Our fabrication shop welds large steel frames and tanks that are too big to bring to a robot cell. We want a tracked mobile welding robot that an operator drives up to the work, parks and sets to weld.

1. Volume: 40 machines a year.
2. From one parking position it welds a straight seam 1 m long across its front, about 0.6 m above the floor.
3. Tool face to ISO 9409-1-50-4-M6, payload 10 kg, torch included.
4. Gas-shielded wire welding at 350 A, 60% duty. Wire comes on spools with a 52 mm bore. Gas on board for 2.5 hours of arc at 15 l/min.
5. Return connection to work 7 m away, with plugs to EN 60974-12.
6. Welding supply: 3 x 400 V from our 32 A outlets, 14 kW at most. Travel must not need the mains: one hour of level driving per charge, recharged within an eight-hour shift.
7. Travel at 2 km/h or more, up 10% ramps and over hoses and cable covers 40 mm high. It must turn on the spot.
8. Mass up to 650 kg. It passes openings 1.1 m wide and 2.2 m high, and is at most 2.8 m long in its travel position.
9. A welder teaches the seam at the work, by hand, without writing a program. Repeat passes stay within 0.5 mm.
10. Any stop button, on the machine or on the operator's hand control, stops travel, arm and arc.
11. Indoor halls up to 35 °C, with grinding dust and spatter. Hoses must not drag over the work.
12. Battery and travel drives can be changed without removing the equipment above them. Few kinds of arm drive to keep as spares.
13. The maker is a small machine builder with a sheet-metal and machine shop. No hardened moulds or press tools.

**Design reasoning**

**What sits where**

The 1 m seam fixes the arm's place. I put its vertical axis, J1, 475 mm ahead of the deck's middle, 165 mm behind the front bumper's face. A seam 1.03 m ahead of J1 then lies 0.86 m clear of the bumper, and its ends are √(1.03² + 0.5²) = 1.14 m from the axis. With the arm in the middle of the deck the same seam would be under 0.4 m from the bumper, and the cabinet would have no place.

The welding source is 430 mm high and the arm controller 370 mm. The hull between the tracks is only 305 mm deep, so both stand in a cabinet on the deck behind the arm. The hull takes the 220 mm high battery, the travel drives and their driver. The gas cylinder and return-lead reel go at the back, against the arm's weight.

Could the battery weld as well? A shift at 13 kVA and 60% duty needs about 13 × 0.6 × 8 = 62 kWh. My 48 V, 60 Ah battery holds 2.9 kWh and weighs 28 kg, so that would take more than twenty of them. The battery therefore drives, and a trailing mains cable welds. Two bolted clamps on the rear skirt take the cable's pull.

**Turning on the spot sizes the tracks**

The belts bear on the floor over 945 mm and run 720 mm apart. At 650 kg, with a grip of 0.7, scrubbing round takes 0.7 × 6,380 × 0.945 / (4 × 0.72) = 1,465 N per track. With 10% rolling resistance and a pitch radius of 112 mm, each sprocket needs about 200 Nm. A 10% ramp asks for less: 1,280 N in all, against 3,580 N at rated torque.

Each side gets a 1.5 kW servo motor on a right-angle 50:1 gearbox, 200 Nm rated and 500 Nm peak. At 3,000 rpm the sprocket turns once a second, and 13 teeth of 54 mm pitch give 0.70 m/s. The hub's key sees 500 / 0.0175 = 28.6 kN at peak, about 240 MPa on its flank, so the hub is S355. The toothed ring is laser-cut 450 HB plate, welded on after preheating.

I first think of cantilevered roller axles. If one roller takes a quarter of the machine at 2 g, 3.2 kN, the moment at the hull is 338 Nm. The single M10 screw lets the 26 mm collar lift at about 28 kN × 26 mm / 8 = 91 Nm. So an outer beam, carried on welded struts, holds the far ends. With the load even on the roller's two treads, the greatest moment falls to 61 Nm, 77 MPa in the 20 mm axle.

The hull is a 5 mm S235 tub, laser-cut and bent, with a welded rear plate. Its front is a screwed lid. The track driver comes out with the lid, and the gearmotors follow through the same opening, once the outer beam, belt and sprocket on their side are off. The battery slides out through a rear door, under two felt-lined hoops. Deck and cabinet stay in place for both jobs.

**An arm that can be led by hand**

The upper arm is 710 mm, the forearm 540 mm, the wrist offset 150 mm and the flange 160 mm beyond it. That puts the flange √(1,410² + 150²) = 1,418 mm from J1 with the arm stretched level, and the torch tip another 0.4 m ahead.

For hand teaching, motor current alone would do on a low-friction drive. Behind a 120:1 reducer, 0.05 Nm of friction at the motor looks like 6 Nm at the joint. Each joint therefore has a two-channel torque sensor on its output. Absolute encoders on motor and output save homing after a move; J3, J4 and J6 swing through more than one turn, so the controller also stores which turn they are in.

All six drives are cartridges of one pattern: hollow strain-wave reducer, frameless motor, spring-applied brake and board. There are three sizes, to keep the spares few.

| Joint | Static need with 10 kg, level arm | Rated / peak | Brake at output |
|---|---|---|---|
| J2 | 287 Nm | 280 / 450 Nm | 480 Nm |
| J3 | 100 Nm | 120 / 200 Nm | 200 Nm |
| J4 | 26 Nm | 40 / 70 Nm | 70 Nm |

J2's figure is 138 Nm of payload, centred at the tool face, plus 149 Nm of estimated arm mass. J1 carries no gravity on a level floor and shares J2's cartridge; J5 and J6 share J4's. At 120°/s J2's motor runs at 2,400 rpm and gives 2.33 Nm, 590 W before losses, from a 900 W motor. The tightest bolt circle in J2 is six M8 on 68 mm. By friction it holds 6 × 25 kN × 0.15 × 34 mm = 765 Nm.

The base and the five links are A356 sand castings with machined joint faces. Milling such hollow shapes from solid would waste most of the block, and die casting needs the tools we are denied. At peak torque the upper arm's waist, 114 mm across with a 5 mm wall, sees only about 10 MPa. Its ends, cut open for the covers, are weaker and have still to be calculated. The slanted covers are printed PA12, screwed down on foam gaskets.

The arm's wiring runs through a ground stainless tube in each hollow drive, so along the moving links only the torch hose is outside. J3 turns 270° each way; tall brackets give its loom 285 mm to twist in, under one degree per millimetre. There the wires lie loose, without jacket or braid.

Under the arm a 5 mm deck alone would flex. A 20 mm pad, welded between two deck beams, takes six M10 screws through the arm's 30 mm mounting plate.

**Weld current, hose and return lead**

Weld current must not find its way through bearings and earth wires. The feeder stands on an acetal plate with shouldered nylon bushes. The torch bracket is fixed through a 14 mm phenolic disc: the flange's screws are sunk in one face, the bracket's in the other, each under a silicone plug.

The 2.2 m torch hose hangs from a spring balancer on a swinging jib. With 45 N at 560 mm plus the boom's weight, the 20 mm pivot sees about 36 MPa. The 10 m, 70 mm² return lead is stowed on a hand reel. Its friction drag of 1.3 Nm needs 11 N at the crank, so the reel does not run on by itself.

For gas, a 10 l cylinder at 200 bar lasts 133 minutes at 15 l/min, too short. I take 15 l.

**One stop chain**

The machine's stop button and the wireless pendant's stop open both channels of one safety relay. Two of its contacts drop the track contactors, two stop the arm controller and two block the source.

**Building it**

Hull, deck and cabinet frame are welded and painted first. Rollers, drives and belts go on the hull, then the outer beams. Battery and driver follow, then the deck, source, controller, cabinet frame, wiring and panels. The arm is built from cartridges on the bench, joined from the base outward, and bolted on; the torch comes last. The controller can later come out through the right wall, under a shelf with no outer rail.

**Check against the brief**

- Seam of 1 m, 0.6 m up: met. Its ends are 1.15 m from J2, and the torch tip reaches 1.8 m.
- Tool face: met, four M6 on 50 mm round a 31.5 mm centring bore. Payload of 10 kg: missed for continuous holding at full stretch. With its centre at the tool face J2 needs 287 Nm against 280 rated, and 10 Nm more for each 100 mm further out. Peak torque and brake cover it. Torch and bracket weigh under 2 kg, so welding stays well below. With the full 10 kg on it, the controller would have to keep the tool face within 1 m of J1: 98 N × 1 m and at most 149 Nm of arm make 247 Nm. The seam needs only 0.9 m. That limit isn't set yet, and the buyer must be asked whether it will do; if not, J2 needs a stronger drive.
- 350 A: met by the ratings of source, torch and leads. The 60% duty is to be tested, above all on the air-cooled torch; first the makers of source and torch must state their duty at 350 A and 35 °C.
- Spool bore: met, on a 50 mm hub. I fit the 200 mm, 5 kg spool. At 12 m/min of 1.2 mm wire it lasts about 47 minutes, so spools are changed often.
- Gas: met, 200 minutes. Return lead: met, 10 m from the socket on the rear wall. Down to the floor, out to the side and along to the front bumper it takes 0.8 + 0.2 + 1.2 = 2.2 m, so 7.8 m is left ahead. A 9 m lead would leave 6.8 m, a narrow miss. The reel holds the 10 m in two layers. Plugs: met, size 50-70 with the 13 mm pin of EN 60974-12.
- Outlet: met, 24 A in the busiest phase. The 14 kW limit is to be tested: the units add up to about 15 kVA. While the arc burns, the vehicle controller therefore has the battery's protection board block the charge, over CAN. The charger then feeds only the 24 V gear, which takes off 0.7 kVA; the rest keeps to 14 kW at any power factor under 0.98.
- Driving time: met, over three hours on the level at 70% drive efficiency. Turning without pause would empty the battery in about 48 minutes. Recharge: met, 60 Ah at 12 A is five hours. In a shift of welding at 60% duty the pauses still give 0.4 × 8 × 12 = 38 Ah. In them the 24 V gear draws up to 1.3 A, 4 Ah; the 34 Ah left are enough for an hour's driving, which takes under 20.
- Speed: met, 2.5 km/h. Ramp: met by calculation. Turning: met by calculation, but at 650 kg it takes all of the rated torque; a floor with more grip draws on the peak. A grip of 1.0 takes 270 of the 500 Nm, and a full turn at half speed lasts 6.5 s; the driver gives its peak for 10 s. Obstacles: met, with 49 mm under the track covers.
- Mass: met on paper. The pieces add up to about 556 kg; to be weighed.
- Openings: met, 978 mm over the bumpers and 1.98 m to the jib's top. Length: met, 2.5 m with the forearm level and forward.
- Tipping: the stretched arm's 287 Nm stands against over 2,000 Nm from the rest of the machine.
- Hand teaching: provided. Repeat within 0.5 mm: to be tested. The machine welds standing on its rubber tracks, which give as the arm moves. How much has to be worked out first; if it is too much, the hull needs screw-down feet, which it doesn't have.
- Stops: met in the circuit, to be proved on each machine.
- 35 °C and dust: missed. The cabinet's vents have no filters, so it needs regular cleaning. Filter mats must go behind them, with fans to push the air through. The mats' area and the fans' size, place and supply have to be worked out from the heat of source, controller and charger, and the heat test be run with the mats in.
- Spatter: missed. It can melt into the PA12 covers of forearm and wrist; a heat-proof jacket over them has to be added to the model.
- Hose clear of the work: to be tested over the whole seam. Loom life in twist: to be tested.
- Service and spares: met, with three drive sizes.
- No hard tooling: met, with sand castings, printed covers and bent sheet.
- Forty machines a year: not shown. They take 240 arm castings and 240 drive cartridges; the shop hours have to be added up.

One more need is missed. The joints could swing the arm into the cabinet or jib, and only the controller's limits prevent it. Someone could be crushed there, so I take a controller with safety-rated joint and space limits that stop the arm. Their values have to be worked out, from the room that arm and torch leave a person beside cabinet, spool and jib.

The model below has neither the filter mats and their fans nor the jacket against spatter, nor the values of these limits. All must be settled before its release.

design.py (build123d, millimetres) builds the pieces and their assembly, and ends with product, the parts list, where each made piece names the folder of its shop programs. Part 1 of 6:

FILE: design.py
"""Tracked mobile welding robot: rubber-track carrier, equipment cabinet and a six-axis collaborative arm with a MAG torch."""

import functools
import math
from collections import defaultdict
from contextlib import contextmanager
from types import SimpleNamespace

from build123d import *


# ---------------------------------------------------------------- sizes

# Deck
DECK_L, DECK_W, DECK_Z, DECK_T = 1200, 900, 420, 5
BEAM_W, BEAM_H, BEAM_WALL = 40, 60, 3  # deck frame tube
BEAM_X, BEAM_Y = 577, 427
BEARERS_X = (-350, 250)  # inner cross beams
FRAME_Z = DECK_Z - DECK_T - BEAM_H
SKIRT_H, SKIRT_T, SKIRT_GAP, SKIRT_RETURN = 102, 2, 80, 16
BUMPER_OUT, BUMPER_H, BUMPER_Z, BUMPER_WALL = 40, 30, 399, 3
LEG_D, LEG_H = 22, 60

# Hull and tracks
HULL_L, HULL_W, HULL_Z, HULL_T = 1110, 508, 50, 5
TRACK_W, TRACK_OFFSET = 180, 106  # offset: from the hull's side to the middle of the belt
TRACK_PITCH, TRACK_LINKS, TEETH = 54, 48, 13
WHEEL_R, BELT_T, TREAD_H = 108, 16, 8
WHEEL_X = (TRACK_LINKS - TEETH) * TRACK_PITCH / 4
WHEEL_Z = WHEEL_R + BELT_T + TREAD_H
HUB_D, HUB_W, HUB_SPIGOT, DRUM_WEB, DRUM_W = 104, 64, 66, 10, 30
ROLLER_R, ROLLER_W, ROLLERS_X = 55, 132, (-240, -80, 80, 240)
SPAN, TRACK_BEAM_T, FORK_T = 178, 8, 8  # span: from the hull's side to the track beam
COVER_L, COVER_H, COVER_T, COVER_GAP = 1100, 166, 3, 12
CHEVRON_TIPS = (192, 332, 472)

# Cabinet; its sizes are those over the frame
CAB_X0, CAB_X1, CAB_Y, CAB_TOP = -98, 558, 408, 1153
TUBE, TUBE_WALL, PANEL_T = 30, 2, 1.5
PARTITION_Y, MULLION_Y, NICHE_Y = 115, -253, -275
NICHE_Z, SHELF_Z, CONTROLS_X1 = 918, 830, 57
WINDOW_Y0, WINDOW_Y1, WINDOW_Z0, WINDOW_Z1 = -108, 85, 848, 1047
VENT_D, VENT_PITCH, VENT_ROW = 9, 16, 14

# Welding outfit
SPOOL_X, SPOOL_Y, SPOOL_Z, SPOOL_COVER_R, SPOOL_COVER_W = -277, -264, 559, 117, 84
REEL_X, REEL_Y, REEL_Z, REEL_D, REEL_W, CRANK_R = 760, -230, 565, 300, 170, 118
GAS_X, GAS_Y, GAS_D, GAS_H = 642, -127, 165, 887
JIB_X, JIB_H, JIB_REACH, JIB_D, JIB_RINGS = -16, 812, 600, 25, (560, 485)

# Arm
ARM_X, SHIM_T, ARM_PLATE_D, ARM_PLATE_T = -475, 8, 210, 30
ARM_Z = DECK_Z + SHIM_T + ARM_PLATE_T
SHOULDER_H, UPPER_ARM_L, FOREARM_L, WRIST_OFFSET, FLANGE_L = 245, 710, 540, 150, 160
UPPER_ARM_Y = 227
BASE_R, BASE_H, BASE_BOLTS_R = 85, 72, 95
SHOULDER_R, ELBOW_R, WRIST_R = 88, 64, 49
# The face that carries each drive, measured from where the link's two axes cross
J1_FACE, J2_FACE, J3_FACE, J4_FACE, J5_FACE, J6_FACE = 137, 126, 130, 142, 56, 100
SEAM, LINK_WALL, WRIST_WALL, SHELL_WALL = 2, 5, 4.5, 3  # walls
UPPER_ARM_ROWS = [(89, 0), (80, 85), (66, 175), (59, 260), (57, 370), (58, 480), (67, 610), (76, UPPER_ARM_L)]  # radius, height
FOREARM_ROWS = [(61, J4_FACE), (55, 240), (50, 350), (52, 455), (55, FOREARM_L)]  # radius, distance from the elbow
TORCH_AT, TORCH_SLOPE, TORCH_BEND, TORCH_D = (88, 100), 22.5, 22.5, 40  # the clamp: ahead of the flange, above its axis


def drive_sizes(**given):
    """Heights in a drive cartridge. z = 0 is the face of the link that carries it, +z points to the motor."""
    j = SimpleNamespace(**given)
    j.seat = j.bearing[2] + 7 - j.flange
    j.stator_z = j.seat + 2
    j.shield_z = j.stator_z + j.stator[2] + 4
    j.brake_z = j.shield_z + j.bearing[2]
    j.brake_top = j.brake_z + j.brake_t
    j.board_z = j.brake_top + BOARD_GAP
    j.board_top = j.board_z + BOARD_T
    j.tube_end = j.board_top + TUBE_ABOVE
    j.output = j.flange + j.reducer_l
    j.length = j.output + j.sensor_t
    j.screw_r = (j.case + j.stator[0]) / 4
    j.lead_r = j.stator[0] / 2 - 4
    return j


# Drive cartridges by strain-wave size; bolt circles are (diameter, count, thread, screw length)
BOARD_D, BOARD_BORE, BOARD_T, BOARD_GAP, BOARD_SCREW_R, BOARD_SCREW_ANGLES = 67, 19, 1.6, 13, 29.5, (90, 210, 330)
BOARD_NOTCH, LEADS_ANGLE = 25, 145  # a flat on the board's edge, past which the motor's and the brake's leads rise
BOARD_PLUGS = {"in": ("J1", 27, 249), "out": ("J2", 27, 291), "brake": ("J3", 22, 120), "torque": ("J4", 28, 58)}  # reference, radius, angle
BUS_PINS, SENSOR_PINS = ["+24V", "GND", "+24VB", "A", "B", "GND"], ["+3V3", "GND", "TQ1", "TQ2", "GND"]
# Two-track nonius discs, one on each side of the board; poles and rows are those of the iC-MU150, whose middle lies between the tracks
POLE_PAIRS, POLE_W, HALL_ROWS = 32, 1.5, 3.6
READ_R = round(POLE_PAIRS * POLE_W / math.pi - HALL_ROWS / 2, 1)
ENCODER_D, ENCODER_BORE, ENCODER_T, READER_H, READ_GAP, TUBE_ABOVE = 34.5, 20, 1.6, 0.9, 0.5, 9
HUB_FLOAT = 1.2  # the output's hub slides this far each way on its tube, to set the reading gap
DRIVES = {
    32: drive_sizes(d=142, flange=6, ring=28, reducer_l=38, out_d=104, mount=(132, 12, 5, 45), pilot=110, case=106, web=12, stator=(94, 56, 34),
                    bearing=(25, 37, 7), bore=20, tube=(17, 15), tube_bearing=6703, tube_seal=23, brake_t=16, case_screw=(3, 30), sensor_d=122, sensor_t=14, sensor_pilot=92,
                    spigot=52, dowel=(6, 12), inner=(68, 6, 8, 25), outer=(108, 8, 6, 20), ratio=120, watts=900, brake_nm=4, grams=(1750, 1100, 280, 1050, 380, 520, 70, 620)),
    25: drive_sizes(d=110, flange=5, ring=23, reducer_l=31, out_d=82, mount=(102, 8, 4, 35), pilot=92, case=88, web=10, stator=(76, 46, 28),
                    bearing=(25, 37, 7), bore=20, tube=(17, 15), tube_bearing=6703, tube_seal=23, brake_t=16, case_screw=(3, 30), sensor_d=93, sensor_t=12, sensor_pilot=69,
                    spigot=36, dowel=(6, 12), inner=(48, 6, 6, 16), outer=(82, 8, 5, 18), ratio=100, watts=550, brake_nm=2, grams=(850, 520, 130, 560, 190, 380, 50, 300)),
    17: drive_sizes(d=80, flange=4, ring=20, reducer_l=26, out_d=58, mount=(74, 8, 3, 30), pilot=68, case=65, web=9, stator=(53, 32, 20),
                    bearing=(17, 26, 5), bore=13, tube=(12, 10), tube_bearing=6701, tube_seal=16, brake_t=14, case_screw=(3, 25), sensor_d=66, sensor_t=10, sensor_pilot=45,
                    spigot=26, dowel=(4, 10), inner=(34, 6, 4, 16), outer=(56, 8, 4, 16), ratio=100, watts=180, brake_nm=0.7, grams=(390, 220, 50, 200, 70, 190, 25, 130)),
}
LOOM_BRACKETS = {"Loom bracket": 24, "Tall loom bracket": 64}  # heights
# Tall brackets give the loom the length that the wide ranges of J3 and J4 need
BRACKETS_BEHIND, BRACKETS_AHEAD = (defaultdict(lambda: "Loom bracket", dict.fromkeys(tall, "Tall loom bracket")) for tall in (("J3", "J4"), ("J3",)))
LOOM_BRACKET_SKEW, SHAFT_FLAT, LEAD_BUSH_D = 9, 0.6, 5.5
SPIGOT_H, COLLAR_H, TUBE_SEAL_H, HUB_SUNK, HUB_GRIP, MOUTH_R = 2, 2, 3, 2, 5, 2
CLOCK_SLOT_L, CLOCK_SLOT_W, CLOCK_SLOT_DEPTH = 5, 4.05, 6  # takes a 4 mm pin that sets an angle only
POCKET_LIP = 1  # the least wall where a cover screw's pocket runs out
GASKET_T, GASKET_GAP, SEAL_H = 1, 0.7, 2.5  # a gasket free and fitted, a gap seal free

# ISO metric screws: pitch, clearance hole
THREADS = {3: (0.5, 3.4), 4: (0.7, 4.5), 5: (0.8, 5.5), 6: (1, 6.6), 8: (1.25, 9), 10: (1.5, 11), 12: (1.75, 13.5), 16: (2, 17.5)}
CAP_HEADS = {3: (5.5, 2.5), 4: (7, 3), 5: (8.5, 4), 6: (10, 5), 8: (13, 6), 10: (16, 8), 12: (18, 10)}  # ISO 4762: head, key
BUTTON_HEADS = {3: (5.7, 2), 4: (7.6, 2.5), 5: (9.5, 3), 6: (10.5, 4), 8: (14, 5)}  # ISO 7380: head, key
HEXAGONS = {3: (5.5, 2, 2.4), 4: (7, 2.8, 3.2), 5: (8, 3.5, 4.7), 6: (10, 4, 5.2), 8: (13, 5.3, 6.8), 10: (16, 6.4, 8.4), 12: (18, 7.5, 10.8), 16: (24, 10, 14.8)}  # flats, head, nut
RIVET_NUT_D, RIVET_NUT_L, SLOT_WASHER_T, WELD_NUT_H = 7, 10, 3, 8
SUNK_HEAD = 2.24  # ISO 10642: the head, in diameters
CLINCH_NUTS = {3: (4.2, 6.3, 1.5), 4: (5.4, 7.9, 2)}  # shank, body, its height

STEEL, SHEET, ALLOY, CASTING = "mild steel S235", "steel DC01", "aluminium 6061-T6", "aluminium A356"
YELLOW, WHITE, DARK, GREEN, GREY, BLUE = "#e6df0e paint", "#f4f4f4 paint", "#303032 paint", "#14b81e paint", "#7d7480 paint", "#1478dc paint"
X, Y, Z = Vector(1, 0, 0), Vector(0, 1, 0), Vector(0, 0, 1)
CUT = Mode.SUBTRACT

# ---------------------------------------------------------------- parts list and order of assembly

PIECES, MAKERS, FEATURES = {}, {}, {}
PLACES, BODIES, SCREW_HOLES, SOCKETS = defaultdict(list), defaultdict(list, chassis=[]), defaultdict(dict), defaultdict(dict)
JOINS, JOINTS, COUPLES, MOTORS, SPRINGS, HARNESSES, ORDER = [], [], [], [], [], [], []
BENCHES, BUILDING, TUBES, CLOCK_SLOTS = [ORDER], [], {}, defaultdict(list)


def piece(name, **entry):
    """Enters a piece in the parts list. Its features (stock, turned profile, holes) are kept for the machine programs."""
    def enter(function):
        @functools.cache
        @functools.wraps(function)
        def build():
            FEATURES[name] = SimpleNamespace(name=name, holes=[], profile=None, rounds={}, grooves=[], stock=None, vents=[])
            BUILDING.append(FEATURES[name])
            shape = function()
            if SOCKETS[name]:
                with BuildPart() as part:
                    add(shape)
                    for socket in SOCKETS[name].values():
                        draw_socket(*socket)
                shape = part.part
            BUILDING.pop()
            return shape
        PIECES[name], MAKERS[name], build.piece = entry, build, name
        return build
    return enter


def made(name, material, finish, **more):
    return piece(name, folder=name.lower().replace(" ", "_"), material=material, finish=finish, **more)


def bought(name, what, finish, grams, **more):
    return piece(name, bought=what, finish=finish, grams=grams, **more)


def at(origin=(0, 0, 0), z=Z, x=None):
    """A place, from its origin and the ways in which the piece's z and x point."""
    z = Vector(z)
    return Plane(origin=Vector(origin), z_dir=z, x_dir=x or (Y if abs(z.X) > 0.99 else X - z * z.X)).location


def point(frame, *p):
    return (frame * Location(Vector(*p))).position


def way(frame, *v):
    return point(frame, *v) - frame.position


def polar(r, angle, z=0):
    return Vector(r * math.cos(math.radians(angle)), r * math.sin(math.radians(angle)), z)


def circle_of(d, count, z=0, first=0):
    return [polar(d / 2, first + 360 * k / count, z) for k in range(count)]


def grid(xs, ys, zs):
    return [Vector(x, y, z) for x in xs for y in ys for z in zs]


def listed(v):
    return [round(c, 4) + 0 for c in Vector(v)]


def place(name, where, body="chassis"):
    PLACES[name].append(where)
    BODIES[body].append(f"{name}-{len(PLACES[name])}")
    return BODIES[body][-1]


def place_of(copy):
    name, _, number = copy.rpartition("-")
    return PLACES[name][int(number) - 1]


def body_of(copy):
    return next(body for body, copies in BODIES.items() if copy in copies)


def step(copies, comes=None, travel=60, **more):
    BENCHES[-1].append({"put": list(copies), **({"from": listed(comes), "travel": travel} if comes is not None else {}), **more})


def join(how, copy, *others):
    JOINS.extend([copy, other, how] for other in others)


def put(name, where, comes=None, travel=60, body="chassis", **joins):
    """Places a copy and fits it as the next step; joins are given as weld=copy or weld=[copies]."""
    copy = place(name, where, body)
    step([copy], comes, travel)
    for how, others in joins.items():
        join(how, copy, *([others] if isinstance(others, str) else others))
    return copy


@contextmanager
def bench(name, comes=None, travel=100, **more):
    """What is put inside is built aside, and then fitted as one."""
    BENCHES.append([])
    yield
    steps = BENCHES.pop()
    BENCHES[-1].append({"group": name, "steps": steps})
    step(["@" + name], comes, travel, **more)


def note_hole(copy, mouth, inward, **hole):
    """Gives a copy's piece a hole, from where it lies in the product."""
    back = place_of(copy).inverse()
    hole = dict(at=listed(point(back, mouth)), along=listed(way(back, inward)), **hole)
    key = tuple(round(c, 1) + 0 for c in Vector(hole["at"]) + Vector(hole["along"]) * hole["depth"] / 2)
    SCREW_HOLES[copy.rpartition("-")[0]].setdefault(key, hole)


def tapped(size, engaged, wall=None):
    """A tapped hole: through a wall, or blind with room for the tap."""
    pitch = THREADS[size][0]
    thread = wall or math.ceil(engaged + 2 * pitch)
    return dict(d=round(size - pitch + 0.01, 1), depth=wall or math.ceil(thread + 3 * pitch), tap=size, thread=thread, blind=not wall)


def fasten(kind, size, length, seats, out, through, into=None, wall=None, frame=Location(), sunk=0, singly=False, then=None):
    """A set of screws with their holes. seats: under the heads; through: (copy, thickness) in turn, a copy of None having its own opening;
    into: the copy that is tapped (through a wall, or blind), one for each seat, or None for nuts; sunk: depth of the counterbore; then: the way on, once a screw is out of its hole."""
    # Every screw goes in with medium threadlocker, which is not listed as a join
    name, out = f"{kind} M{size}x{length}", way(frame, out)
    standard = {"Cap screw": "ISO4762", "Button screw": "ISO7380", "Bolt": "ISO4017", "Sunk screw": "ISO10642"}[kind]
    PIECES[name] = {"bought": f"{standard} M{size}x{length}"}
    targets = into if isinstance(into, list) else [into] * len(seats)
    body, screws, nuts = body_of(targets[0] or through[0][0]), [], []
    for seat, into in zip((point(frame, s) for s in seats), targets):
        screws.append(place(name, at(seat, out), body))
        if sunk:
            note_hole(through[0][0], seat + out * sunk, -out, d=CAP_HEADS[size][0] + 1, depth=sunk, flat=True)
        grip = 0
        for copy, thickness in through:
            if copy:
                note_hole(copy, seat - out * grip, -out, d=THREADS[size][1], depth=thickness, **({"countersink": round(SUNK_HEAD * size + 0.1, 1)} if kind == "Sunk screw" and not grip else {}))
            grip += thickness
        if into:
            note_hole(into, seat - out * grip, -out, **tapped(size, length - grip, wall))
        else:
            nuts.append(place(nut(size), at(seat - out * grip, -out), body))
    for some in [[screw] for screw in screws] if singly else [screws]:
        step(some, path=[listed(out * 45), listed(then)]) if then else step(some, out, length + 2)
    if nuts:
        step(nuts, -out, length)
    return screws


def nut(size):
    PIECES[f"Nut M{size}"] = {"bought": f"ISO4032 M{size}"}
    return f"Nut M{size}"


def put_dowels(d, length, mouths, out, tight, loose, deep, slotted=False):
    """Dowels across a joint face, pressed so deep into one copy and sliding in the other; slotted: the second slides in a slot that points at the first."""
    name = f"Dowel {d}x{length}"
    PIECES[name] = {"bought": f"ISO2338 {d}x{length}"}
    for mouth in mouths:
        note_hole(tight, mouth, -out, d=d, depth=deep + 1, ream=True, blind=True)
        if slotted and mouth is mouths[1]:
            CLOCK_SLOTS[loose.rpartition("-")[0]].append(place_of(loose).inverse() * at(mouth, -out, mouth - mouths[0]))
        else:
            note_hole(loose, mouth, out, d=d, depth=length - deep + 1, ream=True, blind=True)
        put(name, at(mouth - out * deep, out), out, length, body_of(tight), press=tight)


def screw_to_tube(tube, seats, out, through, **more):
    """Button screws through sheet, each into a rivet nut that is set in the tube while its weldment is on the bench."""
    (steps, wall), grip = TUBES[tube], sum(t for _, t in through)
    nuts = [place("Rivet nut", at(seat - out * grip, out)) for seat in seats]
    for seat, rivet_nut in zip(seats, nuts):
        note_hole(tube, seat - out * grip, -out, d=RIVET_NUT_D, depth=wall)
        join("crimp", rivet_nut, tube)
    steps.append({"put": nuts, "from": listed(out), "travel": RIVET_NUT_L + 2})
    fasten("Button screw", 5, 10 if grip <= 3 else 12, seats, out, through, nuts, RIVET_NUT_L, **more)


def clinch(size, sheet, t, seats, away):
    """Self-clinching nuts, pressed into the far face of a sheet."""
    PIECES[f"Clinch nut M{size}"] = {"bought": f"CLINCH M{size}"}
    nuts = [place(f"Clinch nut M{size}", at(seat, away)) for seat in seats]
    for seat, clinch_nut in zip(seats, nuts):
        note_hole(sheet, seat, -away, d=CLINCH_NUTS[size][0], depth=t)
        join("press", clinch_nut, sheet)
    step(nuts, away, 8)
    return nuts


BEARINGS = {6701: (12, 18, 4, 13.9), 6703: (17, 23, 4, 18.9), 6803: (17, 26, 5, 19.9), 6805: (25, 37, 7, 28.8), 6204: (20, 47, 14, 28.6), 6205: (25, 52, 15, 33.6), 6207: (35, 72, 17, 47)}  # bore, outside, width, inner ring
SEAT_PRESS, JOURNAL_PRESS = 0.02, 0.01  # N7 and k5; each pressed ring lies on a shoulder
BEARING_GRAMS = {6701: 3, 6703: 4, 6803: 8, 6805: 22, 6204: 106, 6205: 128, 6207: 288}


def put_bearing(number, where, inner_body, outer_body, comes, seat=None):
    """A sealed ball bearing, pressed into the seat that is named. Gives the inner ring."""
    rings = []
    for which, body, share in (("inner", inner_body, 0.35), ("outer", outer_body, 0.65)):
        PIECES[f"Bearing {number} {which}"] = {"bought": f"BEARING {number}" if number < 6206 else f"ball bearing {number}-2RS", "finish": "steel", "grams": round(share * BEARING_GRAMS[number])}
        rings.append(place(f"Bearing {number} {which}", where, body))
    step(rings, comes, 130)
    if seat:
        join("press", rings[1], seat)
    return rings[0]


# ---------------------------------------------------------------- features


def outline(corners, plane=Plane.XY):
    """A sketch from corners (x, y), or (x, y, radius) where they are rounded."""
    with BuildSketch() as sketch:
        with BuildLine():
            Polyline([c[:2] for c in corners], close=True)
        make_face()
        for corner in (c for c in corners if len(c) > 2):
            fillet(sketch.vertices().sort_by_distance((*corner[:2], 0))[0], corner[2])
    return plane * sketch.sketch.face()


def prism(corners, depth, plane=Plane.XY, mode=Mode.ADD):
    extrude(outline(corners, plane), depth, dir=plane.z_dir, mode=mode)


def oblong(x0, x1, y0, y1, r=0):
    return [(x, y, r) if r else (x, y) for x, y in ((x0, y0), (x1, y0), (x1, y1), (x0, y1))]


def block(x0, x1, y0, y1, z0, z1, r=0, mode=Mode.ADD):
    prism(oblong(x0, x1, y0, y1, r), z1 - z0, Plane.XY.offset(z0), mode)


def rod(d, start, end, mode=Mode.ADD):
    along = Vector(end) - Vector(start)
    with Locations(at(start, along.normalized())):
        Cylinder(d / 2, along.length, align=(Align.CENTER, Align.CENTER, Align.MIN), mode=mode)


def hexagon(flats, z0, z1, mode=Mode.ADD):
    prism([tuple(p)[:2] for p in circle_of(flats / math.cos(math.pi / 6), 6)], z1 - z0, Plane.XY.offset(z0), mode)


def turn(profile, frame=Location(), mode=Mode.ADD):
    """Revolves corners (diameter, z), (diameter, z, chamfer) or (diameter, z, radius, "round") about the frame's z."""
    corners, points, section, rounds = [Vector(c[0] / 2, c[1]) for c in profile], [], [], {}
    for k, (corner, (_, _, *edge)) in enumerate(zip(corners, profile)):
        sides = (corners[k - 1], corners[(k + 1) % len(corners)])
        ends = [corner + (side - corner).normalized() * edge[0] for side in sides] if edge else [corner]
        points += [(p.X, p.Y) for p in ends]
        if "round" in edge:
            rounds[tuple(points[-2:])] = tuple(ends[0] + ends[1] - corner)[:2]
        section += [(corner.X, corner.Y, edge[0])] if "round" in edge else points[-len(ends):]
    if BUILDING and BUILDING[-1].profile is None:
        BUILDING[-1].profile, BUILDING[-1].rounds = points, rounds
    revolve(outline(section, Plane(frame * Plane.XZ.location)), Axis(frame.position, way(frame, Z)), mode=mode)


def ring(outside, bore, z0, z1, frame=Location(), mode=Mode.ADD):
    turn([(bore, z0), (outside, z0), (outside, z1), (bore, z1)], frame, mode)


def groove(shaft, root, z0, z1):
    BUILDING[-1].grooves.append((shaft, root, z0, z1))
    ring(shaft + 1, root, z0, z1, mode=CUT)


def folded(path, t, depth, plane=Plane.XY, r=None):
    """Sheet of thickness t on the left of a path of corners, bent with inside radius r, drawn along the plane's normal."""
    r, path = r or t, [Vector(*p) for p in path]
    ways = [(b - a).normalized() for a, b in zip(path, path[1:])]
    near, far = [], []
    for corner, before, after in zip(path, [ways[0], *ways], [*ways, ways[-1]]):
        other, left = corner + Z.cross(before + after) * (t / (1 + before.dot(after))), before.cross(after).Z
        radii = ((), ()) if abs(left) < 1e-9 else ((r + t,), (r,)) if left > 0 else ((r,), (r + t,))
        near.append((corner.X, corner.Y, *radii[0]))
        far.append((other.X, other.Y, *radii[1]))
    prism(near + far[::-1], depth, plane)


def length_of(length, **section):
    """A sawn length of stock along z, about its middle."""
    BUILDING[-1].stock = (section, length)
    with BuildSketch() as sketch:
        if "d" in section:
            Circle(section["d"] / 2)
        elif "r" in section:
            RectangleRounded(section["w"], section["h"], section["r"])
        else:
            Rectangle(section["w"], section["h"])
        if "wall" in section:
            offset(amount=-section["wall"], mode=CUT)
    extrude(sketch.sketch, length / 2, both=True)


def cut_holes(holes):
    BUILDING[-1].holes += holes
    for size, reach in (("d", "depth"), ("tap", "thread")):
        tools = []
        for hole in (h for h in holes if size in h):
            r, plane = hole[size] / 2, Plane(origin=hole["at"], z_dir=hole["along"])
            tip = r / math.tan(math.radians(59)) if hole.get("blind") and size == "d" else 0
            end = hole[reach] + (0 if hole.get("blind") or hole.get("flat") else 0.02)
            section = Wire.make_polygon([(0, 0, -0.02), (r, 0, -0.02), (r, 0, end), (0, 0, end + tip)])
            tools.append(plane * Solid.revolve(Face(section), 360, Axis.Z))
        if tools:
            add(tools, mode=CUT)
    for hole in (h for h in holes if "countersink" in h):
        add(Solid.make_cone(hole["countersink"] / 2, 0, hole["countersink"] / 2, Plane(origin=hole["at"], z_dir=hole["along"])), mode=CUT)


def drill(d, mouths, along, depth, **more):
    cut_holes([dict(at=listed(m), along=listed(along), d=d, depth=depth, **more) for m in mouths])


def screw_holes():
    """The holes of all screws that pass through the piece or go into it."""
    cut_holes(list(SCREW_HOLES[BUILDING[-1].name].values()))


def plate(corners, t, holes=(), vents=()):
    """A flat piece with its screw holes and plain holes (d, x, y)."""
    with BuildPart() as part:
        extrude(vented(outline(corners), vents), t, dir=Z)
        for d, x, y in holes:
            drill(d, [(x, y, t)], -Z, t)
        screw_holes()
    return part.part


def vented(face, fields):
    """The face with staggered vent holes; a field is (x, y of its first hole, columns, rows)."""
    BUILDING[-1].vents += fields
    holes = [Wire.make_circle(VENT_D / 2, Plane((x + (column + row % 2 / 2) * VENT_PITCH, y + row * VENT_ROW, 0)))
             for x, y, columns, rows in fields for row in range(rows) for column in range(columns)]
    return Face(face.outer_wire(), holes) if holes else face


def turned(profile):
    """A turned piece with its screw holes."""
    with BuildPart() as part:
        turn(profile)
        screw_holes()
    return part.part


def sawn(length, **section):
    """A length of stock with its screw holes."""
    with BuildPart() as part:
        length_of(length, **section)
        screw_holes()
    return part.part


def washer(outside, bore, t):
    return turned([(bore, 0), (outside, 0), (outside, t), (bore, t)])


# ---------------------------------------------------------------- standard parts


def shank(size, length):
    return [(0, -length), (size, -length, min(0.12 * size, 0.6)), (size, 0)]


@functools.cache
def make_cap_screw(size, length):
    head, key = CAP_HEADS[size]
    with BuildPart() as part:
        turn([*shank(size, length), (head, 0), (head, size, size / 10), (0, size)])
        hexagon(key, 0.45 * size, size, CUT)
    return part.part


@functools.cache
def make_button_screw(size, length):
    (head, key), high = BUTTON_HEADS[size], 0.55 * size
    with BuildPart() as part:
        turn([*shank(size, length), (head, 0), (head, 0.15 * high), (0.9 * head, 0.4 * high), (0.7 * head, 0.75 * high), (0.46 * head, high), (0, high)])
        hexagon(key, 0.4 * high, high, CUT)
    return part.part


@functools.cache
def make_sunk_screw(size, length):
    head = SUNK_HEAD * size
    with BuildPart() as part:
        turn([*shank(size, length)[:2], (size, (size - head) / 2), (head, 0), (0, 0)])
        hexagon(BUTTON_HEADS[size][1], -0.4 * size, 0, CUT)
    return part.part


@functools.cache
def make_bolt(size, length):
    with BuildPart() as part:
        turn([*shank(size, length), (0, 0)])
        hexagon(HEXAGONS[size][0], 0, HEXAGONS[size][1])
    return part.part


@functools.cache
def make_nut(size):
    with BuildPart() as part:
        hexagon(HEXAGONS[size][0], 0, HEXAGONS[size][2])
        Hole(size / 2)
    return part.part


@functools.cache
def make_clinch_nut(size):
    neck, body, high = CLINCH_NUTS[size]
    with BuildPart() as part:
        turn([(size, -0.9), (neck, -0.9), (neck, 0), (body, 0), (body, high), (size, high)])
    return part.part


@functools.cache
def make_dowel(d, length):
    with BuildPart() as part:
        turn([(0, 0), (d, 0, d / 10), (d, length, d / 10), (0, length)])
    return part.part


@piece("Set screw M3x4", bought="ISO4026 M3x4")
def make_set_screw():
    with BuildPart() as part:
        turn([*shank(3, 4), (0, 0)])
        hexagon(1.5, -1.5, 0, CUT)
    return part.part


@bought("Weld nut", "hexagon weld nut DIN 929 M10, unplated", YELLOW, 10, material=STEEL)
def make_weld_nut():
    with BuildPart() as part:
        hexagon(17, 0, WELD_NUT_H)
        screw_holes()
    return part.part


@bought("Slot washer", "large washer ISO 7093 M12, hardened 300 HV", "zinc steel", 22)
def make_slot_washer():
    return washer(37, 13, SLOT_WASHER_T)


@piece("Washer M6", bought="ISO7089 M6")
def make_washer_m6():
    return washer(12, 6.4, 1.6)


@bought("Rivet nut", "flush blind rivet nut M5, knurled", "zinc steel", 2)
def make_rivet_nut():
    return turned([(0, -RIVET_NUT_L), (RIVET_NUT_D, -RIVET_NUT_L, 0.4), (RIVET_NUT_D, 0), (0, 0)])


@functools.cache
def make_bearing(number, which):
    bore, outside, width, split = BEARINGS[number]
    with BuildPart() as part:
        ring(*((split, bore) if which == "inner" else (outside, split + 0.1)), 0, width)
    return part.part


# ---------------------------------------------------------------- hull and running gear

HULL_H, HULL_BEND_R = FRAME_Z - HULL_Z, 6
HUB_AT, ROLLER_AT = TRACK_OFFSET - HUB_W / 2, TRACK_OFFSET - ROLLER_W / 2  # from the hull's side
DRIVE_PLATE_T, DRIVE_SPIGOT, DRIVE_BOLTS, DRIVE_HOUSING_L, DRIVE_BEARING_AT = 8, 84, 130, 54, -3
FORK_REACH, FORK_H, TAKE_UP, BLOCK_X = 135, 50, 15, 305
CARRIER_ROLLER_Z, ROAD_ROLLER_Z = WHEEL_Z + WHEEL_R - ROLLER_R, WHEEL_Z - WHEEL_R + ROLLER_R
KEY_W, KEY_H, KEY_L, KEY_SEAT = 10, 8, 50, 5  # DIN 6885 A
DRIVE_KEYS = ((32, -40), (35, TRACK_OFFSET))  # shaft diameter, middle of the key
BATTERY_X, BATTERY_L, BATTERY_W, BATTERY_H = 351, 400, 300, 220
BATTERY_REBATE = (64, 170, 60)  # along its upper rear edge, for the power plug
DOOR_W, DOOR_H, DOOR_T, DOOR_LAP = 440, 255, 2, 24  # the battery slides out here, and a ratchet passes beside it to the idlers' inner bolts
DOOR_CORNER, DOOR_CORNER_LAP = (154, 116), 16  # beyond this the rear plate stays whole, and carries the battery switch
SWITCH_AT, SWITCH_BODY, SWITCH_FLANGE = (210, 198), (64, 100, 80), (74, 126, 4)  # on the rear plate
LID_H, LID_NOTCH, HEADER_Z, LID_BAR = 261, (18, 243), 280, (25, 8, 200)  # the hull's front is a lid whose top lies just below the skirt
LID_TOP_SCREWS, LID_FOOT_SCREWS = grid([-230, -110, 110, 230], [LID_H - 11], [HULL_T]), (-80, 0, 80)
STRUT_X, STRUT_T, STRUT_FLANGE, STRUT_ROOT, STRUT_TIP, STRUT_BOLTS_Z = 145, 5, 38, (53, 212), (100, 166), (116, 150)  # root and tip: from z to z
HULL_TIE_X, HULL_TIE_Z = 134, 207
FELT_T, FELT_GAP = 6, 5  # the hoops' lining, free and squeezed
END_PLAY = 0.3  # of a wheel's bearings on their axle
CIRCLIP_ROOT, CIRCLIP_GROOVE, CIRCLIP_T, CIRCLIP_LAND = 33, 1.6, 1.5, 3  # DIN 471, 35 x 1.5
STIFFENER_T, STIFFENER_H, STIFFENER_L = 12, 40, 140
DRAIN_D, DRAINS = 10, grid([-500, 100, 520], [-200, 200], [HULL_T])


@made("Hull tub", STEEL, YELLOW)
def make_hull_tub():
    w, long = HULL_W / 2, HULL_L - 2 * HULL_T
    with BuildPart() as part:
        folded([(-w, HULL_H), (-w, 0), (w, 0), (w, HULL_H)], HULL_T, long, Plane.YZ.offset(-long / 2), HULL_BEND_R)
        with BuildSketch(Plane.XZ):
            with Locations((-WHEEL_X, WHEEL_Z - HULL_Z)):
                Circle(DRIVE_SPIGOT / 2 + 0.25)
            with Locations((WHEEL_X - 2, WHEEL_Z - HULL_Z)):
                SlotCenterToCenter(2 * TAKE_UP, 13.5)
        extrude(amount=w, both=True, mode=CUT)
        drill(DRAIN_D, DRAINS, -Z, HULL_T)
        screw_holes()
    return part.part


@made("Hull front", STEEL, YELLOW)
def make_hull_front():
    """Comes off forward, under the skirt and the deck's leg, once that leg's foot is unscrewed; the track driver comes with it, and the gearmotors follow."""
    w, (notch, low) = HULL_W / 2, LID_NOTCH
    return plate([(-w, 0, 2), (w, 0, 2), (w, LID_H, 2), (notch, LID_H, 2), (notch, low, 4), (-notch, low, 4), (-notch, LID_H, 2), (-w, LID_H, 2)], HULL_T)


@made("Hull header", STEEL, YELLOW)
def make_hull_header():
    """Ties the hull's sides together above the front opening."""
    return plate(oblong(HULL_T - HULL_W / 2, HULL_W / 2 - HULL_T, HEADER_Z - HULL_Z, HULL_H), HULL_T)


@made("Lid bar", STEEL, YELLOW)
def make_lid_bar():
    """Fillet-welded to the lid along its top and its ends only; its underside lies flat on the hull's floor."""
    return sawn(LID_BAR[2], w=LID_BAR[0], h=LID_BAR[1])


def track_strut(mirrored):
    """Carries the track beam, so that the rollers' axles rest at both ends. Its root pulls on the hull's floor and pushes on a hull tie; y = 0 is the hull's side."""
    (foot, head), (low, high) = STRUT_ROOT, STRUT_TIP
    neck, web = SPAN - 30, Plane.YZ.offset(-STRUT_T)
    with BuildPart() as part:
        prism([(-2.8, foot), (20, foot), (neck, low), (neck, high), (20, head), (0, head), (0, foot + 5)], STRUT_T, web)  # its toe follows the tub's bend
        rod(60, (-STRUT_T, 58, WHEEL_Z), (0, 58, WHEEL_Z), CUT)
        folded([(0, neck), (0, SPAN - STRUT_T), (STRUT_FLANGE - STRUT_T, SPAN - STRUT_T)], STRUT_T, high - low, Plane.XY.offset(low))
        if mirrored:
            mirror(about=Plane.YZ, mode=Mode.REPLACE)
        screw_holes()
    return part.part


@made("Track strut", STEEL, YELLOW)
def make_track_strut():
    return track_strut(False)


@made("Mirrored track strut", STEEL, YELLOW)
def make_mirrored_track_strut():
    return track_strut(True)


@made("Hull tie", STEEL, YELLOW)
def make_hull_tie():
    with BuildPart() as part:
        length_of(HULL_W - 2 * HULL_T, **TUBE_SECTION)
        drill(4, [(0, TUBE / 2, 0)], -Y, TUBE_WALL)  # vent for welding
    return part.part


def door_outline(x, low, high, lap, r):
    """The battery door or its opening, less the corner of the battery switch."""
    inner, under = DOOR_CORNER[0] + lap, DOOR_CORNER[1] + lap
    return [(-x, low, r), (x, low, r), (x, under, r), (inner, under, r), (inner, high, r), (-x, high, r)]


@made("Hull rear", STEEL, YELLOW)
def make_hull_rear():
    with BuildPart() as part:
        block(-HULL_W / 2, HULL_W / 2, 0, HULL_H, 0, HULL_T, 2)
        prism(door_outline(DOOR_W / 2, HULL_T, HULL_T + DOOR_H, 0, 12), HULL_T, mode=CUT)
        with Locations(SWITCH_AT):
            Box(SWITCH_BODY[0] + 1, SWITCH_BODY[1] + 1, 2 * HULL_T, mode=CUT)
        screw_holes()
    return part.part


@made("Battery door", STEEL, YELLOW)
def make_battery_door():
    return plate(door_outline(DOOR_W / 2 + DOOR_LAP, 0, DOOR_H + 3 * HULL_T, DOOR_CORNER_LAP, 8), DOOR_T)


@made("Battery pad", "foam", "black rubber")
def make_battery_pad():
    """Squeezed from 6 to 4 by the door, it keeps the battery on its stop."""
    return plate(oblong(-120, 120, -20, 20, 3), 6)


@made("Drive plate", STEEL, BLUE)
def make_drive_plate():
    """Doubles the hull's side under the drive."""
    return plate([(-70, -70, 20), (70, -70, 20), (70, 70, 20), (42, 84, 10), (42, 128, 8), (-42, 128, 8), (-42, 84, 10), (-70, 70, 20)], DRIVE_PLATE_T, [(DRIVE_SPIGOT + 0.5, 0, 0)])


@made("Drive housing", STEEL, BLUE)
def make_drive_housing():
    (_, seat, width, _), back, end, face = BEARINGS[6207], DRIVE_BEARING_AT, DRIVE_HOUSING_L, DRIVE_PLATE_T
    seat -= SEAT_PRESS
    return turned([(seat, back, 0.5), (DRIVE_SPIGOT, back, 1), (DRIVE_SPIGOT, face), (152, face), (152, face + 12, 1), (92, face + 12), (92, end, 1), (seat, end, 0.5),
                   (seat, end - width), (64, end - width), (64, back + width), (seat, back + width)])


@made("Drive shaft", "steel C45", "blackened steel")
def make_drive_shaft():
    width, end, seat = BEARINGS[6207][2], HUB_AT + HUB_W + DRUM_WEB - 1, 35 + JOURNAL_PRESS
    land = DRIVE_BEARING_AT - CIRCLIP_GROOVE - CIRCLIP_LAND
    with BuildPart() as part:
        turn([(0, -72), (31.97, -72, 1), (31.97, land), (seat, land, 0.5), (seat, DRIVE_BEARING_AT + width), (42, DRIVE_BEARING_AT + width),
              (42, DRIVE_HOUSING_L - width), (seat, DRIVE_HOUSING_L - width), (seat, DRIVE_HOUSING_L), (34.96, DRIVE_HOUSING_L + 1), (34.96, end, 1), (0, end)])
        groove(seat, CIRCLIP_ROOT, DRIVE_BEARING_AT - CIRCLIP_GROOVE, DRIVE_BEARING_AT)
        for d, z in DRIVE_KEYS:
            with BuildSketch(Plane.YZ.offset(d / 2 - KEY_SEAT)):
                with Locations((0, z)):
                    SlotOverall(KEY_L, KEY_W, rotation=90)
            extrude(amount=KEY_H, mode=CUT)
        screw_holes()
    return part.part


@bought("Circlip", "retaining ring DIN 471 35 x 1.5", "blackened steel", 4, material="spring steel")
def make_circlip():
    """Hands the sprocket's outward thrust to the inboard bearing and the housing's shoulder."""
    with BuildPart() as part:
        with BuildSketch():
            with Locations((-0.9, 0)):
                Circle(CIRCLIP_ROOT / 2 + 3)
            add(outline(oblong(15, 22, -7, 7, 2)))
            Circle(CIRCLIP_ROOT / 2, mode=CUT)
            add(outline(oblong(15, 23, -1, 1)), mode=CUT)
            with Locations((19, -4), (19, 4)):
                Circle(1.25, mode=CUT)
        extrude(amount=CIRCLIP_T)
    return part.part


@bought("Drive key", "parallel key DIN 6885 A 10 x 8 x 50", "steel", 30)
def make_drive_key():
    with BuildPart() as part:
        with BuildSketch(Plane.YZ):
            SlotOverall(KEY_L, KEY_W, rotation=90)
        extrude(amount=KEY_H)
    return part.part


def hub_outside():
    """A wheel hub with a spigot for each drum; z = 0 is its middle."""
    h, end, spigot = HUB_W / 2, HUB_W / 2 + DRUM_WEB, HUB_SPIGOT - 0.05
    return [(spigot, -end, 0.5), (spigot, -h), (HUB_D, -h, 1), (HUB_D, h, 1), (spigot, h), (spigot, end, 0.5)]


HUB_KEYWAY = 20.8  # from the axis


@made("Sprocket hub", "structural steel S355", "#dcdcdc paint")
def make_sprocket_hub():
    nose, end = DRIVE_HOUSING_L - TRACK_OFFSET, HUB_W / 2 + DRUM_WEB
    with BuildPart() as part:
        turn([(35, nose, 0.5), (45, nose), (45, -end), *hub_outside(), (35, end, 0.5)])
        block(0, HUB_KEYWAY, -KEY_W / 2, KEY_W / 2, nose, end, mode=CUT)
        screw_holes()
    return part.part


@made("Sprocket", "wear steel 450 HB", "#dcdcdc paint")
def make_sprocket():
    with BuildPart() as part:
        with BuildSketch():
            Circle(WHEEL_R - 1)
            with PolarLocations(0, TEETH, -90):
                add(outline([(WHEEL_R - 6, -14), (WHEEL_R + 13, -6, 3), (WHEEL_R + 13, 6, 3), (WHEEL_R - 6, 14)]))
            Circle(HUB_D / 2 + 0.2, mode=CUT)
            with PolarLocations(80, 6):
                Circle(12, mode=CUT)
        extrude(amount=7.5, both=True)
    return part.part


@made("Wheel drum", ALLOY, "aluminium")
def make_wheel_drum():
    """Carries the belt beside its guide lugs."""
    with BuildPart() as part:
        turn([(HUB_SPIGOT, 0, 0.5), (2 * WHEEL_R, 0, 2), (2 * WHEEL_R, DRUM_W, 2), (2 * WHEEL_R - 16, DRUM_W), (2 * WHEEL_R - 16, DRUM_WEB, 3), (HUB_SPIGOT, DRUM_WEB)])
        drill(25, circle_of(152, 8, DRUM_WEB, 22.5), -Z, DRUM_WEB)
        screw_holes()
    return part.part


@made("Shaft washer", STEEL, "zinc steel")
def make_shaft_washer():
    return washer(50, 13.5, 6)


def bearing_bore(number, length):
    """A seat at each end of a bore, from the top down."""
    seat, width = BEARINGS[number][1] - SEAT_PRESS, BEARINGS[number][2]
    return [(seat, length / 2, 0.5), (seat, length / 2 - width), (seat - 7, length / 2 - width), (seat - 7, width - length / 2), (seat, width - length / 2), (seat, -length / 2, 0.5)]


@made("Idler hub", ALLOY, "aluminium")
def make_idler_hub():
    return turned([*hub_outside(), *bearing_bore(6205, HUB_W + 2 * DRUM_WEB)])


def axle(d, collar, length):
    return turned([(0, 0), (d + 6, 0, 0.5), (d + 6, collar), (d - 0.02, collar), (d - 0.02, length, 0.8), (0, length)])


@made("Idler axle", "steel C45", "blackened steel")
def make_idler_axle():
    return axle(25, HUB_AT - DRUM_WEB - FORK_T, SPAN - 2 * FORK_T)


@made("Idler spacer", STEEL, "blackened steel")
def make_idler_spacer():
    return washer(32, 25.2, SPAN - FORK_T - HUB_AT - HUB_W - DRUM_WEB - END_PLAY)


@made("Idler fork", STEEL, "zinc steel")
def make_idler_fork():
    with BuildPart() as part:
        folded([(22, SPAN), (-FORK_REACH, SPAN), (-FORK_REACH, 0), (22, 0)], FORK_T, FORK_H, Plane.XZ.offset(-FORK_H / 2), 10)
        screw_holes()
    return part.part


@made("Fork stiffener", STEEL, "zinc steel")
def make_fork_stiffener():
    """Backs the fork's web where the tension screw bears."""
    return sawn(STIFFENER_L, w=STIFFENER_T, h=STIFFENER_H)


@made("Tension block", STEEL, "zinc steel", threads=[{"male": False, "d": 16, "pitch": 2, "from": [-12.5, 0, TRACK_OFFSET - SPAN / 2], "to": [12.5, 0, TRACK_OFFSET - SPAN / 2]}])
def make_tension_block():
    return sawn(SPAN, w=25, h=30)


@made("Roller", ALLOY, "aluminium")
def make_roller():
    """Two treads, with a waist for the belt's guide lugs."""
    d, h, gap = 2 * ROLLER_R, ROLLER_W / 2, HUB_W / 2
    return turned([(d, -h, 2), (d, -gap), (54, -gap), (54, gap), (d, gap), (d, h, 2), *bearing_bore(6204, ROLLER_W)])


@made("Roller axle", "steel C45", "blackened steel")
def make_roller_axle():
    return axle(20, ROLLER_AT, SPAN)


@made("Roller spacer", STEEL, "blackened steel")
def make_roller_spacer():
    return washer(27, 20.2, SPAN - ROLLER_AT - ROLLER_W - END_PLAY)


@made("Track beam", STEEL, "#dcdcdc paint")
def make_track_beam():
    notch = [(BLOCK_X - 12, 36, 3), (BLOCK_X - 12, -10, 8), (BLOCK_X - 65, -10, 8), (BLOCK_X - 65, 36, 3)]  # for the spanners of the tension screw and its lock nut
    corners = [(-330, -75, 20), (280, -75, 20), (340, -36, 20), (WHEEL_X + 45, -36, 20), (WHEEL_X + 45, 36, 20), *notch,
               (70, 36, 20), (28, 76, 14), (-28, 76, 14), (-70, 36, 20), (-330, 36, 20)]
    with BuildPart() as part:
        with BuildSketch():
            add(outline(corners))
            with Locations((WHEEL_X - 2, 0)):
                SlotCenterToCenter(2 * TAKE_UP, 13.5, mode=CUT)
            for x, long in ((-245, 110), (-85, 100), (85, 100)):
                with Locations((x, -8)):
                    SlotOverall(long, 44, mode=CUT)
        extrude(amount=TRACK_BEAM_T)
        screw_holes()
    return part.part


@made("Cover boss", ALLOY, "aluminium")
def make_cover_boss():
    return turned([(0, 0), (50, 0, 0.5), (50, COVER_GAP, 0.5), (0, COVER_GAP)])


@bought("Cover buffer", f"rubber buffer 25 x {COVER_GAP} with M6 stud", "black rubber", 12, threads=[{"male": True, "d": 6, "pitch": 1, "from": [0, 0, 0], "to": [0, 0, -8]}])
def make_cover_buffer():
    return turned([*shank(6, 8), (25, 0), (25, COVER_GAP, 1), (0, COVER_GAP)])


@made("Track cover", SHEET, YELLOW)
def make_track_cover():
    with BuildPart() as part:
        with BuildSketch():
            SlotOverall(COVER_L, COVER_H)
            for tip in CHEVRON_TIPS:
                chevron = outline([(tip, 0), (tip - 76, 46), (tip - 108, 46), (tip - 32, 0), (tip - 108, -46), (tip - 76, -46)])
                with PolarLocations(0, 2):
                    add(chevron, mode=CUT)
            with PolarLocations(34, 8):
                Circle(6.5, mode=CUT)
        extrude(amount=COVER_T)
        screw_holes()
    return part.part


def along_belt(links):
    """The place of a point of the belt's inner face, so many links on from under the sprocket: x along the belt, y inward."""
    run, wrap = (TRACK_LINKS - TEETH) / 2, TEETH / 2
    half, k = divmod(links, run + wrap)
    lower = Pos(k * TRACK_PITCH - WHEEL_X, 0) if k <= run else Pos(WHEEL_X, 0) * Rot(0, 0, (k - run) * 360 / TEETH)
    return Rot(0, 0, 180 * half) * lower * Pos(0, -WHEEL_R)

@bought("Rubber track", f"endless rubber track belt {TRACK_W} x {TRACK_PITCH} x {TRACK_LINKS} with steel cords and core bars", "#3a393c plastic", 11000, material="rubber NR")
def make_rubber_track():
    with BuildPart() as lug:  # a bone-shaped tread block
        prism([(-13, -20), (-5, -24), (5, -24), (13, -20), (13, -8), (7, -4), (7, 4), (13, 8), (13, 20), (5, 24), (-5, 24), (-13, 20), (-13, 8), (-7, 4), (-7, -4), (-13, -8)],
              TREAD_H + 2, Plane.XZ.offset(BELT_T - 2))
    with BuildPart() as guide:
        prism([(-10, -2), (10, -2), (5, 20), (-5, 20)], 18, Plane.XY.offset(-9))
    with BuildPart() as part:
        with BuildSketch():
            SlotCenterToCenter(2 * WHEEL_X, 2 * (WHEEL_R + BELT_T))
            SlotCenterToCenter(2 * WHEEL_X, 2 * WHEEL_R, mode=CUT)
            with Locations([along_belt(k + 0.5) * Pos(0, -BELT_T) for k in range(TRACK_LINKS)]):
                Rectangle(2, 10, mode=CUT)  # flexing grooves
        extrude(amount=TRACK_W / 2, both=True)
        with Locations([along_belt(k + 0.5) * Pos(0, -BELT_T / 2, side * TRACK_W / 2) for k in range(TRACK_LINKS) for side in (-1, 1)]):
            Box(2, BELT_T + 2, 4, mode=CUT)  # the grooves run on over the belt's edges
        with Locations([along_belt(k) * Pos(0, -BELT_T / 2) for k in range(TRACK_LINKS)]):
            Box(30, BELT_T + 6, 18, mode=CUT)
        with Locations([along_belt(k) * Pos(0, 0, side * 42 + 8 * (-1) ** k) for k in range(TRACK_LINKS) for side in (-1, 1)]):
            add(lug.part)
        with Locations([along_belt(k + 0.5) * Pos(0, 0, side * 21) for k in range(TRACK_LINKS) for side in (-1, 1)]):
            add(guide.part)
    return part.part


GEARMOTOR = "servo gearmotor 48 V 1.5 kW 3000 rpm with encoder and power-off brake, right-angle planetary gearbox 50:1, hollow shaft 32"
GEARBOX_MIDDLE = -70  # from its mounting face


@bought("Track gearmotor", GEARMOTOR, "#2c2f36 paint", 13000)
def make_track_gearmotor():
    with BuildPart() as part:
        block(-64, 64, -64, 64, 2 * GEARBOX_MIDDLE, 0, 10)
        rod(115, (64, 0, GEARBOX_MIDDLE), (150, 0, GEARBOX_MIDDLE))
        prism(oblong(-55, 55, GEARBOX_MIDDLE - 55, GEARBOX_MIDDLE + 55, 14), 230, Plane.YZ.offset(150))
        rod(90, (380, 0, GEARBOX_MIDDLE), (410, 0, GEARBOX_MIDDLE))
        turn([(0, -80), (70.2, -80), (70.2, -9.9), (50.2, -9.9), (50.2, 0), (0, 0)], mode=CUT)
        screw_holes()
    return part.part


@bought("Gearmotor output", GEARMOTOR, "steel", 1700)
def make_gearmotor_output():
    with BuildPart() as part:
        turn([(32, -79.9), (70, -79.9), (70, -10), (50, -10), (50, -3.5), (32, -3.5)])
        block(0, 19.3, -KEY_W / 2, KEY_W / 2, -80, 0, mode=CUT)
    return part.part


def case(long, wide, high, r=4, foot=0):
    """The housing of a bought unit, standing on z = 0, with mounting flanges at its ends."""
    block(-long / 2, long / 2, -wide / 2, wide / 2, 0, high, r)
    if foot:
        block(-long / 2 - foot, long / 2 + foot, 2 * r - wide / 2, wide / 2 - 2 * r, 0, 3)


@bought("Track driver", "dual servo driver 48 V, 2 x 40 A continuous and 2 x 80 A for 10 s, with brake outputs, CAN", "aluminium", 1600)
def make_track_driver():
    with BuildPart() as part:
        case(150, 170, 60)
        with Locations(grid([-75, 75], [0], range(14, 55, 8))):
            Box(16, 170, 4, mode=CUT)
        screw_holes()
    return part.part


@bought("Battery", "LiFePO4 battery 48 V 60 Ah with protection board that blocks the charge on command over CAN, thermistor, 100 A fuse at its plus pole and a touch-safe SB175 socket", "#23324a plastic", 28000)
def make_battery():
    (deep, long, high), rear = BATTERY_REBATE, BATTERY_L / 2
    with BuildPart() as part:
        case(BATTERY_L, BATTERY_W, BATTERY_H, 10)
        chamfer(part.edges().group_by(Axis.Z)[-1], 4)
        block(rear - deep, rear, BATTERY_W / 2 - long, BATTERY_W / 2, BATTERY_H - high, BATTERY_H, mode=CUT)
        ring(48, 42, -4, 0, at((rear, -85, BATTERY_H - 40), X), CUT)  # cap of the pole fuse
    return part.part


@bought("Battery switch", "battery switch panel 48 V IP65: padlockable two-pole 80 A DC breaker as isolator, screw-cap holders with 15 A charge fuse and 2 A control fuse", "#b8261e plastic", 650)
def make_battery_switch():
    """Worked from outside, without a tool; everything that the battery feeds lies behind it. z = 0 is the rear plate's face."""
    (wide, high, deep), face = SWITCH_BODY, SWITCH_FLANGE[2]
    with BuildPart() as part:
        case(*SWITCH_FLANGE)
        block(-wide / 2, wide / 2, -high / 2, high / 2, -deep, 0, 3)
        rod(52, (0, 18, face), (0, 18, face + 10))
        block(-5, 5, -8, 44, face + 10, face + 28, 3)
        rod(8, (-5, 34, face + 19), (5, 34, face + 19), CUT)  # for the padlock
        for x in (-16, 16):
            rod(20, (x, -32, face), (x, -32, face + 14))
        screw_holes()
    return part.part


@made("Battery strap", SHEET, "zinc steel")
def make_battery_strap():
    """A hoop under which the battery slides."""
    w, high = BATTERY_W / 2 + FELT_GAP, BATTERY_H + FELT_GAP
    with BuildPart() as part:
        folded([(-w - 30, 0), (-w, 0), (-w, high), (w, high), (w, 0), (w + 30, 0)], 2, 40, Plane.YZ.offset(-20))
        screw_holes()
    return part.part


@bought("Battery felt", f"self-adhesive felt strip 10 x {FELT_T}", "dark grey felt", 10, material="felt")
def make_battery_felt():
    w, high = BATTERY_W / 2 + FELT_GAP, BATTERY_H + FELT_GAP
    back = [(w, 10), (w, high, 2), (-w, high, 2), (-w, 10)]
    with BuildPart() as part:
        prism([*back, (FELT_T - w, 10), (FELT_T - w, high - FELT_T), (w - FELT_T, high - FELT_T), (w - FELT_T, 10)], 10, Plane.YZ.offset(-5))
    return part.part


@made("Battery stop", STEEL, YELLOW)
def make_battery_stop():
    return sawn(200, w=10, h=20)


@bought("Contactor box", "battery distribution box 48 V with two safety contactors 24 V with mirror contacts, and junctions for charge, control feed and CAN", "grey plastic", 1400)
def make_contactor_box():
    with BuildPart() as part:
        case(150, 90, 100, 6, 18)
        screw_holes()
    return part.part


def beside(side, x, z, out=0):
    """A place outside the hull, its z pointing away from it."""
    return at((x, side * (HULL_W / 2 + out), z), Y * side, X)


def flat_beside(side, x, out, t):
    """The place of a plate that lies the same way up on both sides."""
    return at((x, side * (HULL_W / 2 + out + t / 2) + t / 2, WHEEL_Z), -Y, X)


def wheel_joint(body, where):
    JOINTS.append({"name": body, "type": "hinge", "on": "chassis", "moves": body, "at": listed(where.position), "axis": listed(-Y)})


def fit_drums(hub):
    drums = []
    for flip in (180, 0):
        frame = place_of(hub) * Rot(flip, 0, 0) * Pos(0, 0, HUB_W / 2)
        drums.append(put("Wheel drum", frame, way(frame, Z), body=body_of(hub)))
        fasten("Cap screw", 8, 25, circle_of(86, 4, DRUM_WEB, 45), Z, [(drums[-1], DRUM_WEB)], hub, frame=frame)
    return drums[0]


TRACKS = {}


def weld_struts(side, hull):
    """Gives each strut with its weld nuts. A jig on the axles' holes holds the struts' flanges at the axles' length while they are welded"""
    struts = []
    for end, which in ((-1, "front"), (1, "rear")):
        where, hand = at((end * (STRUT_X + STRUT_T / 2), side * HULL_W / 2, 0), Z, X * side), end * side
        with bench(f"{'left' if side < 0 else 'right'} {which} strut", Y * side):
            strut = put("Track strut" if hand > 0 else "Mirrored track strut", where)
            nuts = [put("Weld nut", where * at((hand * (STRUT_FLANGE / 2 - 2), SPAN - STRUT_T, z), -Y), Y * -side, 20, weld=strut) for z in STRUT_BOLTS_Z]
        join("weld", strut, hull)
        struts.append((strut, nuts))
    return struts
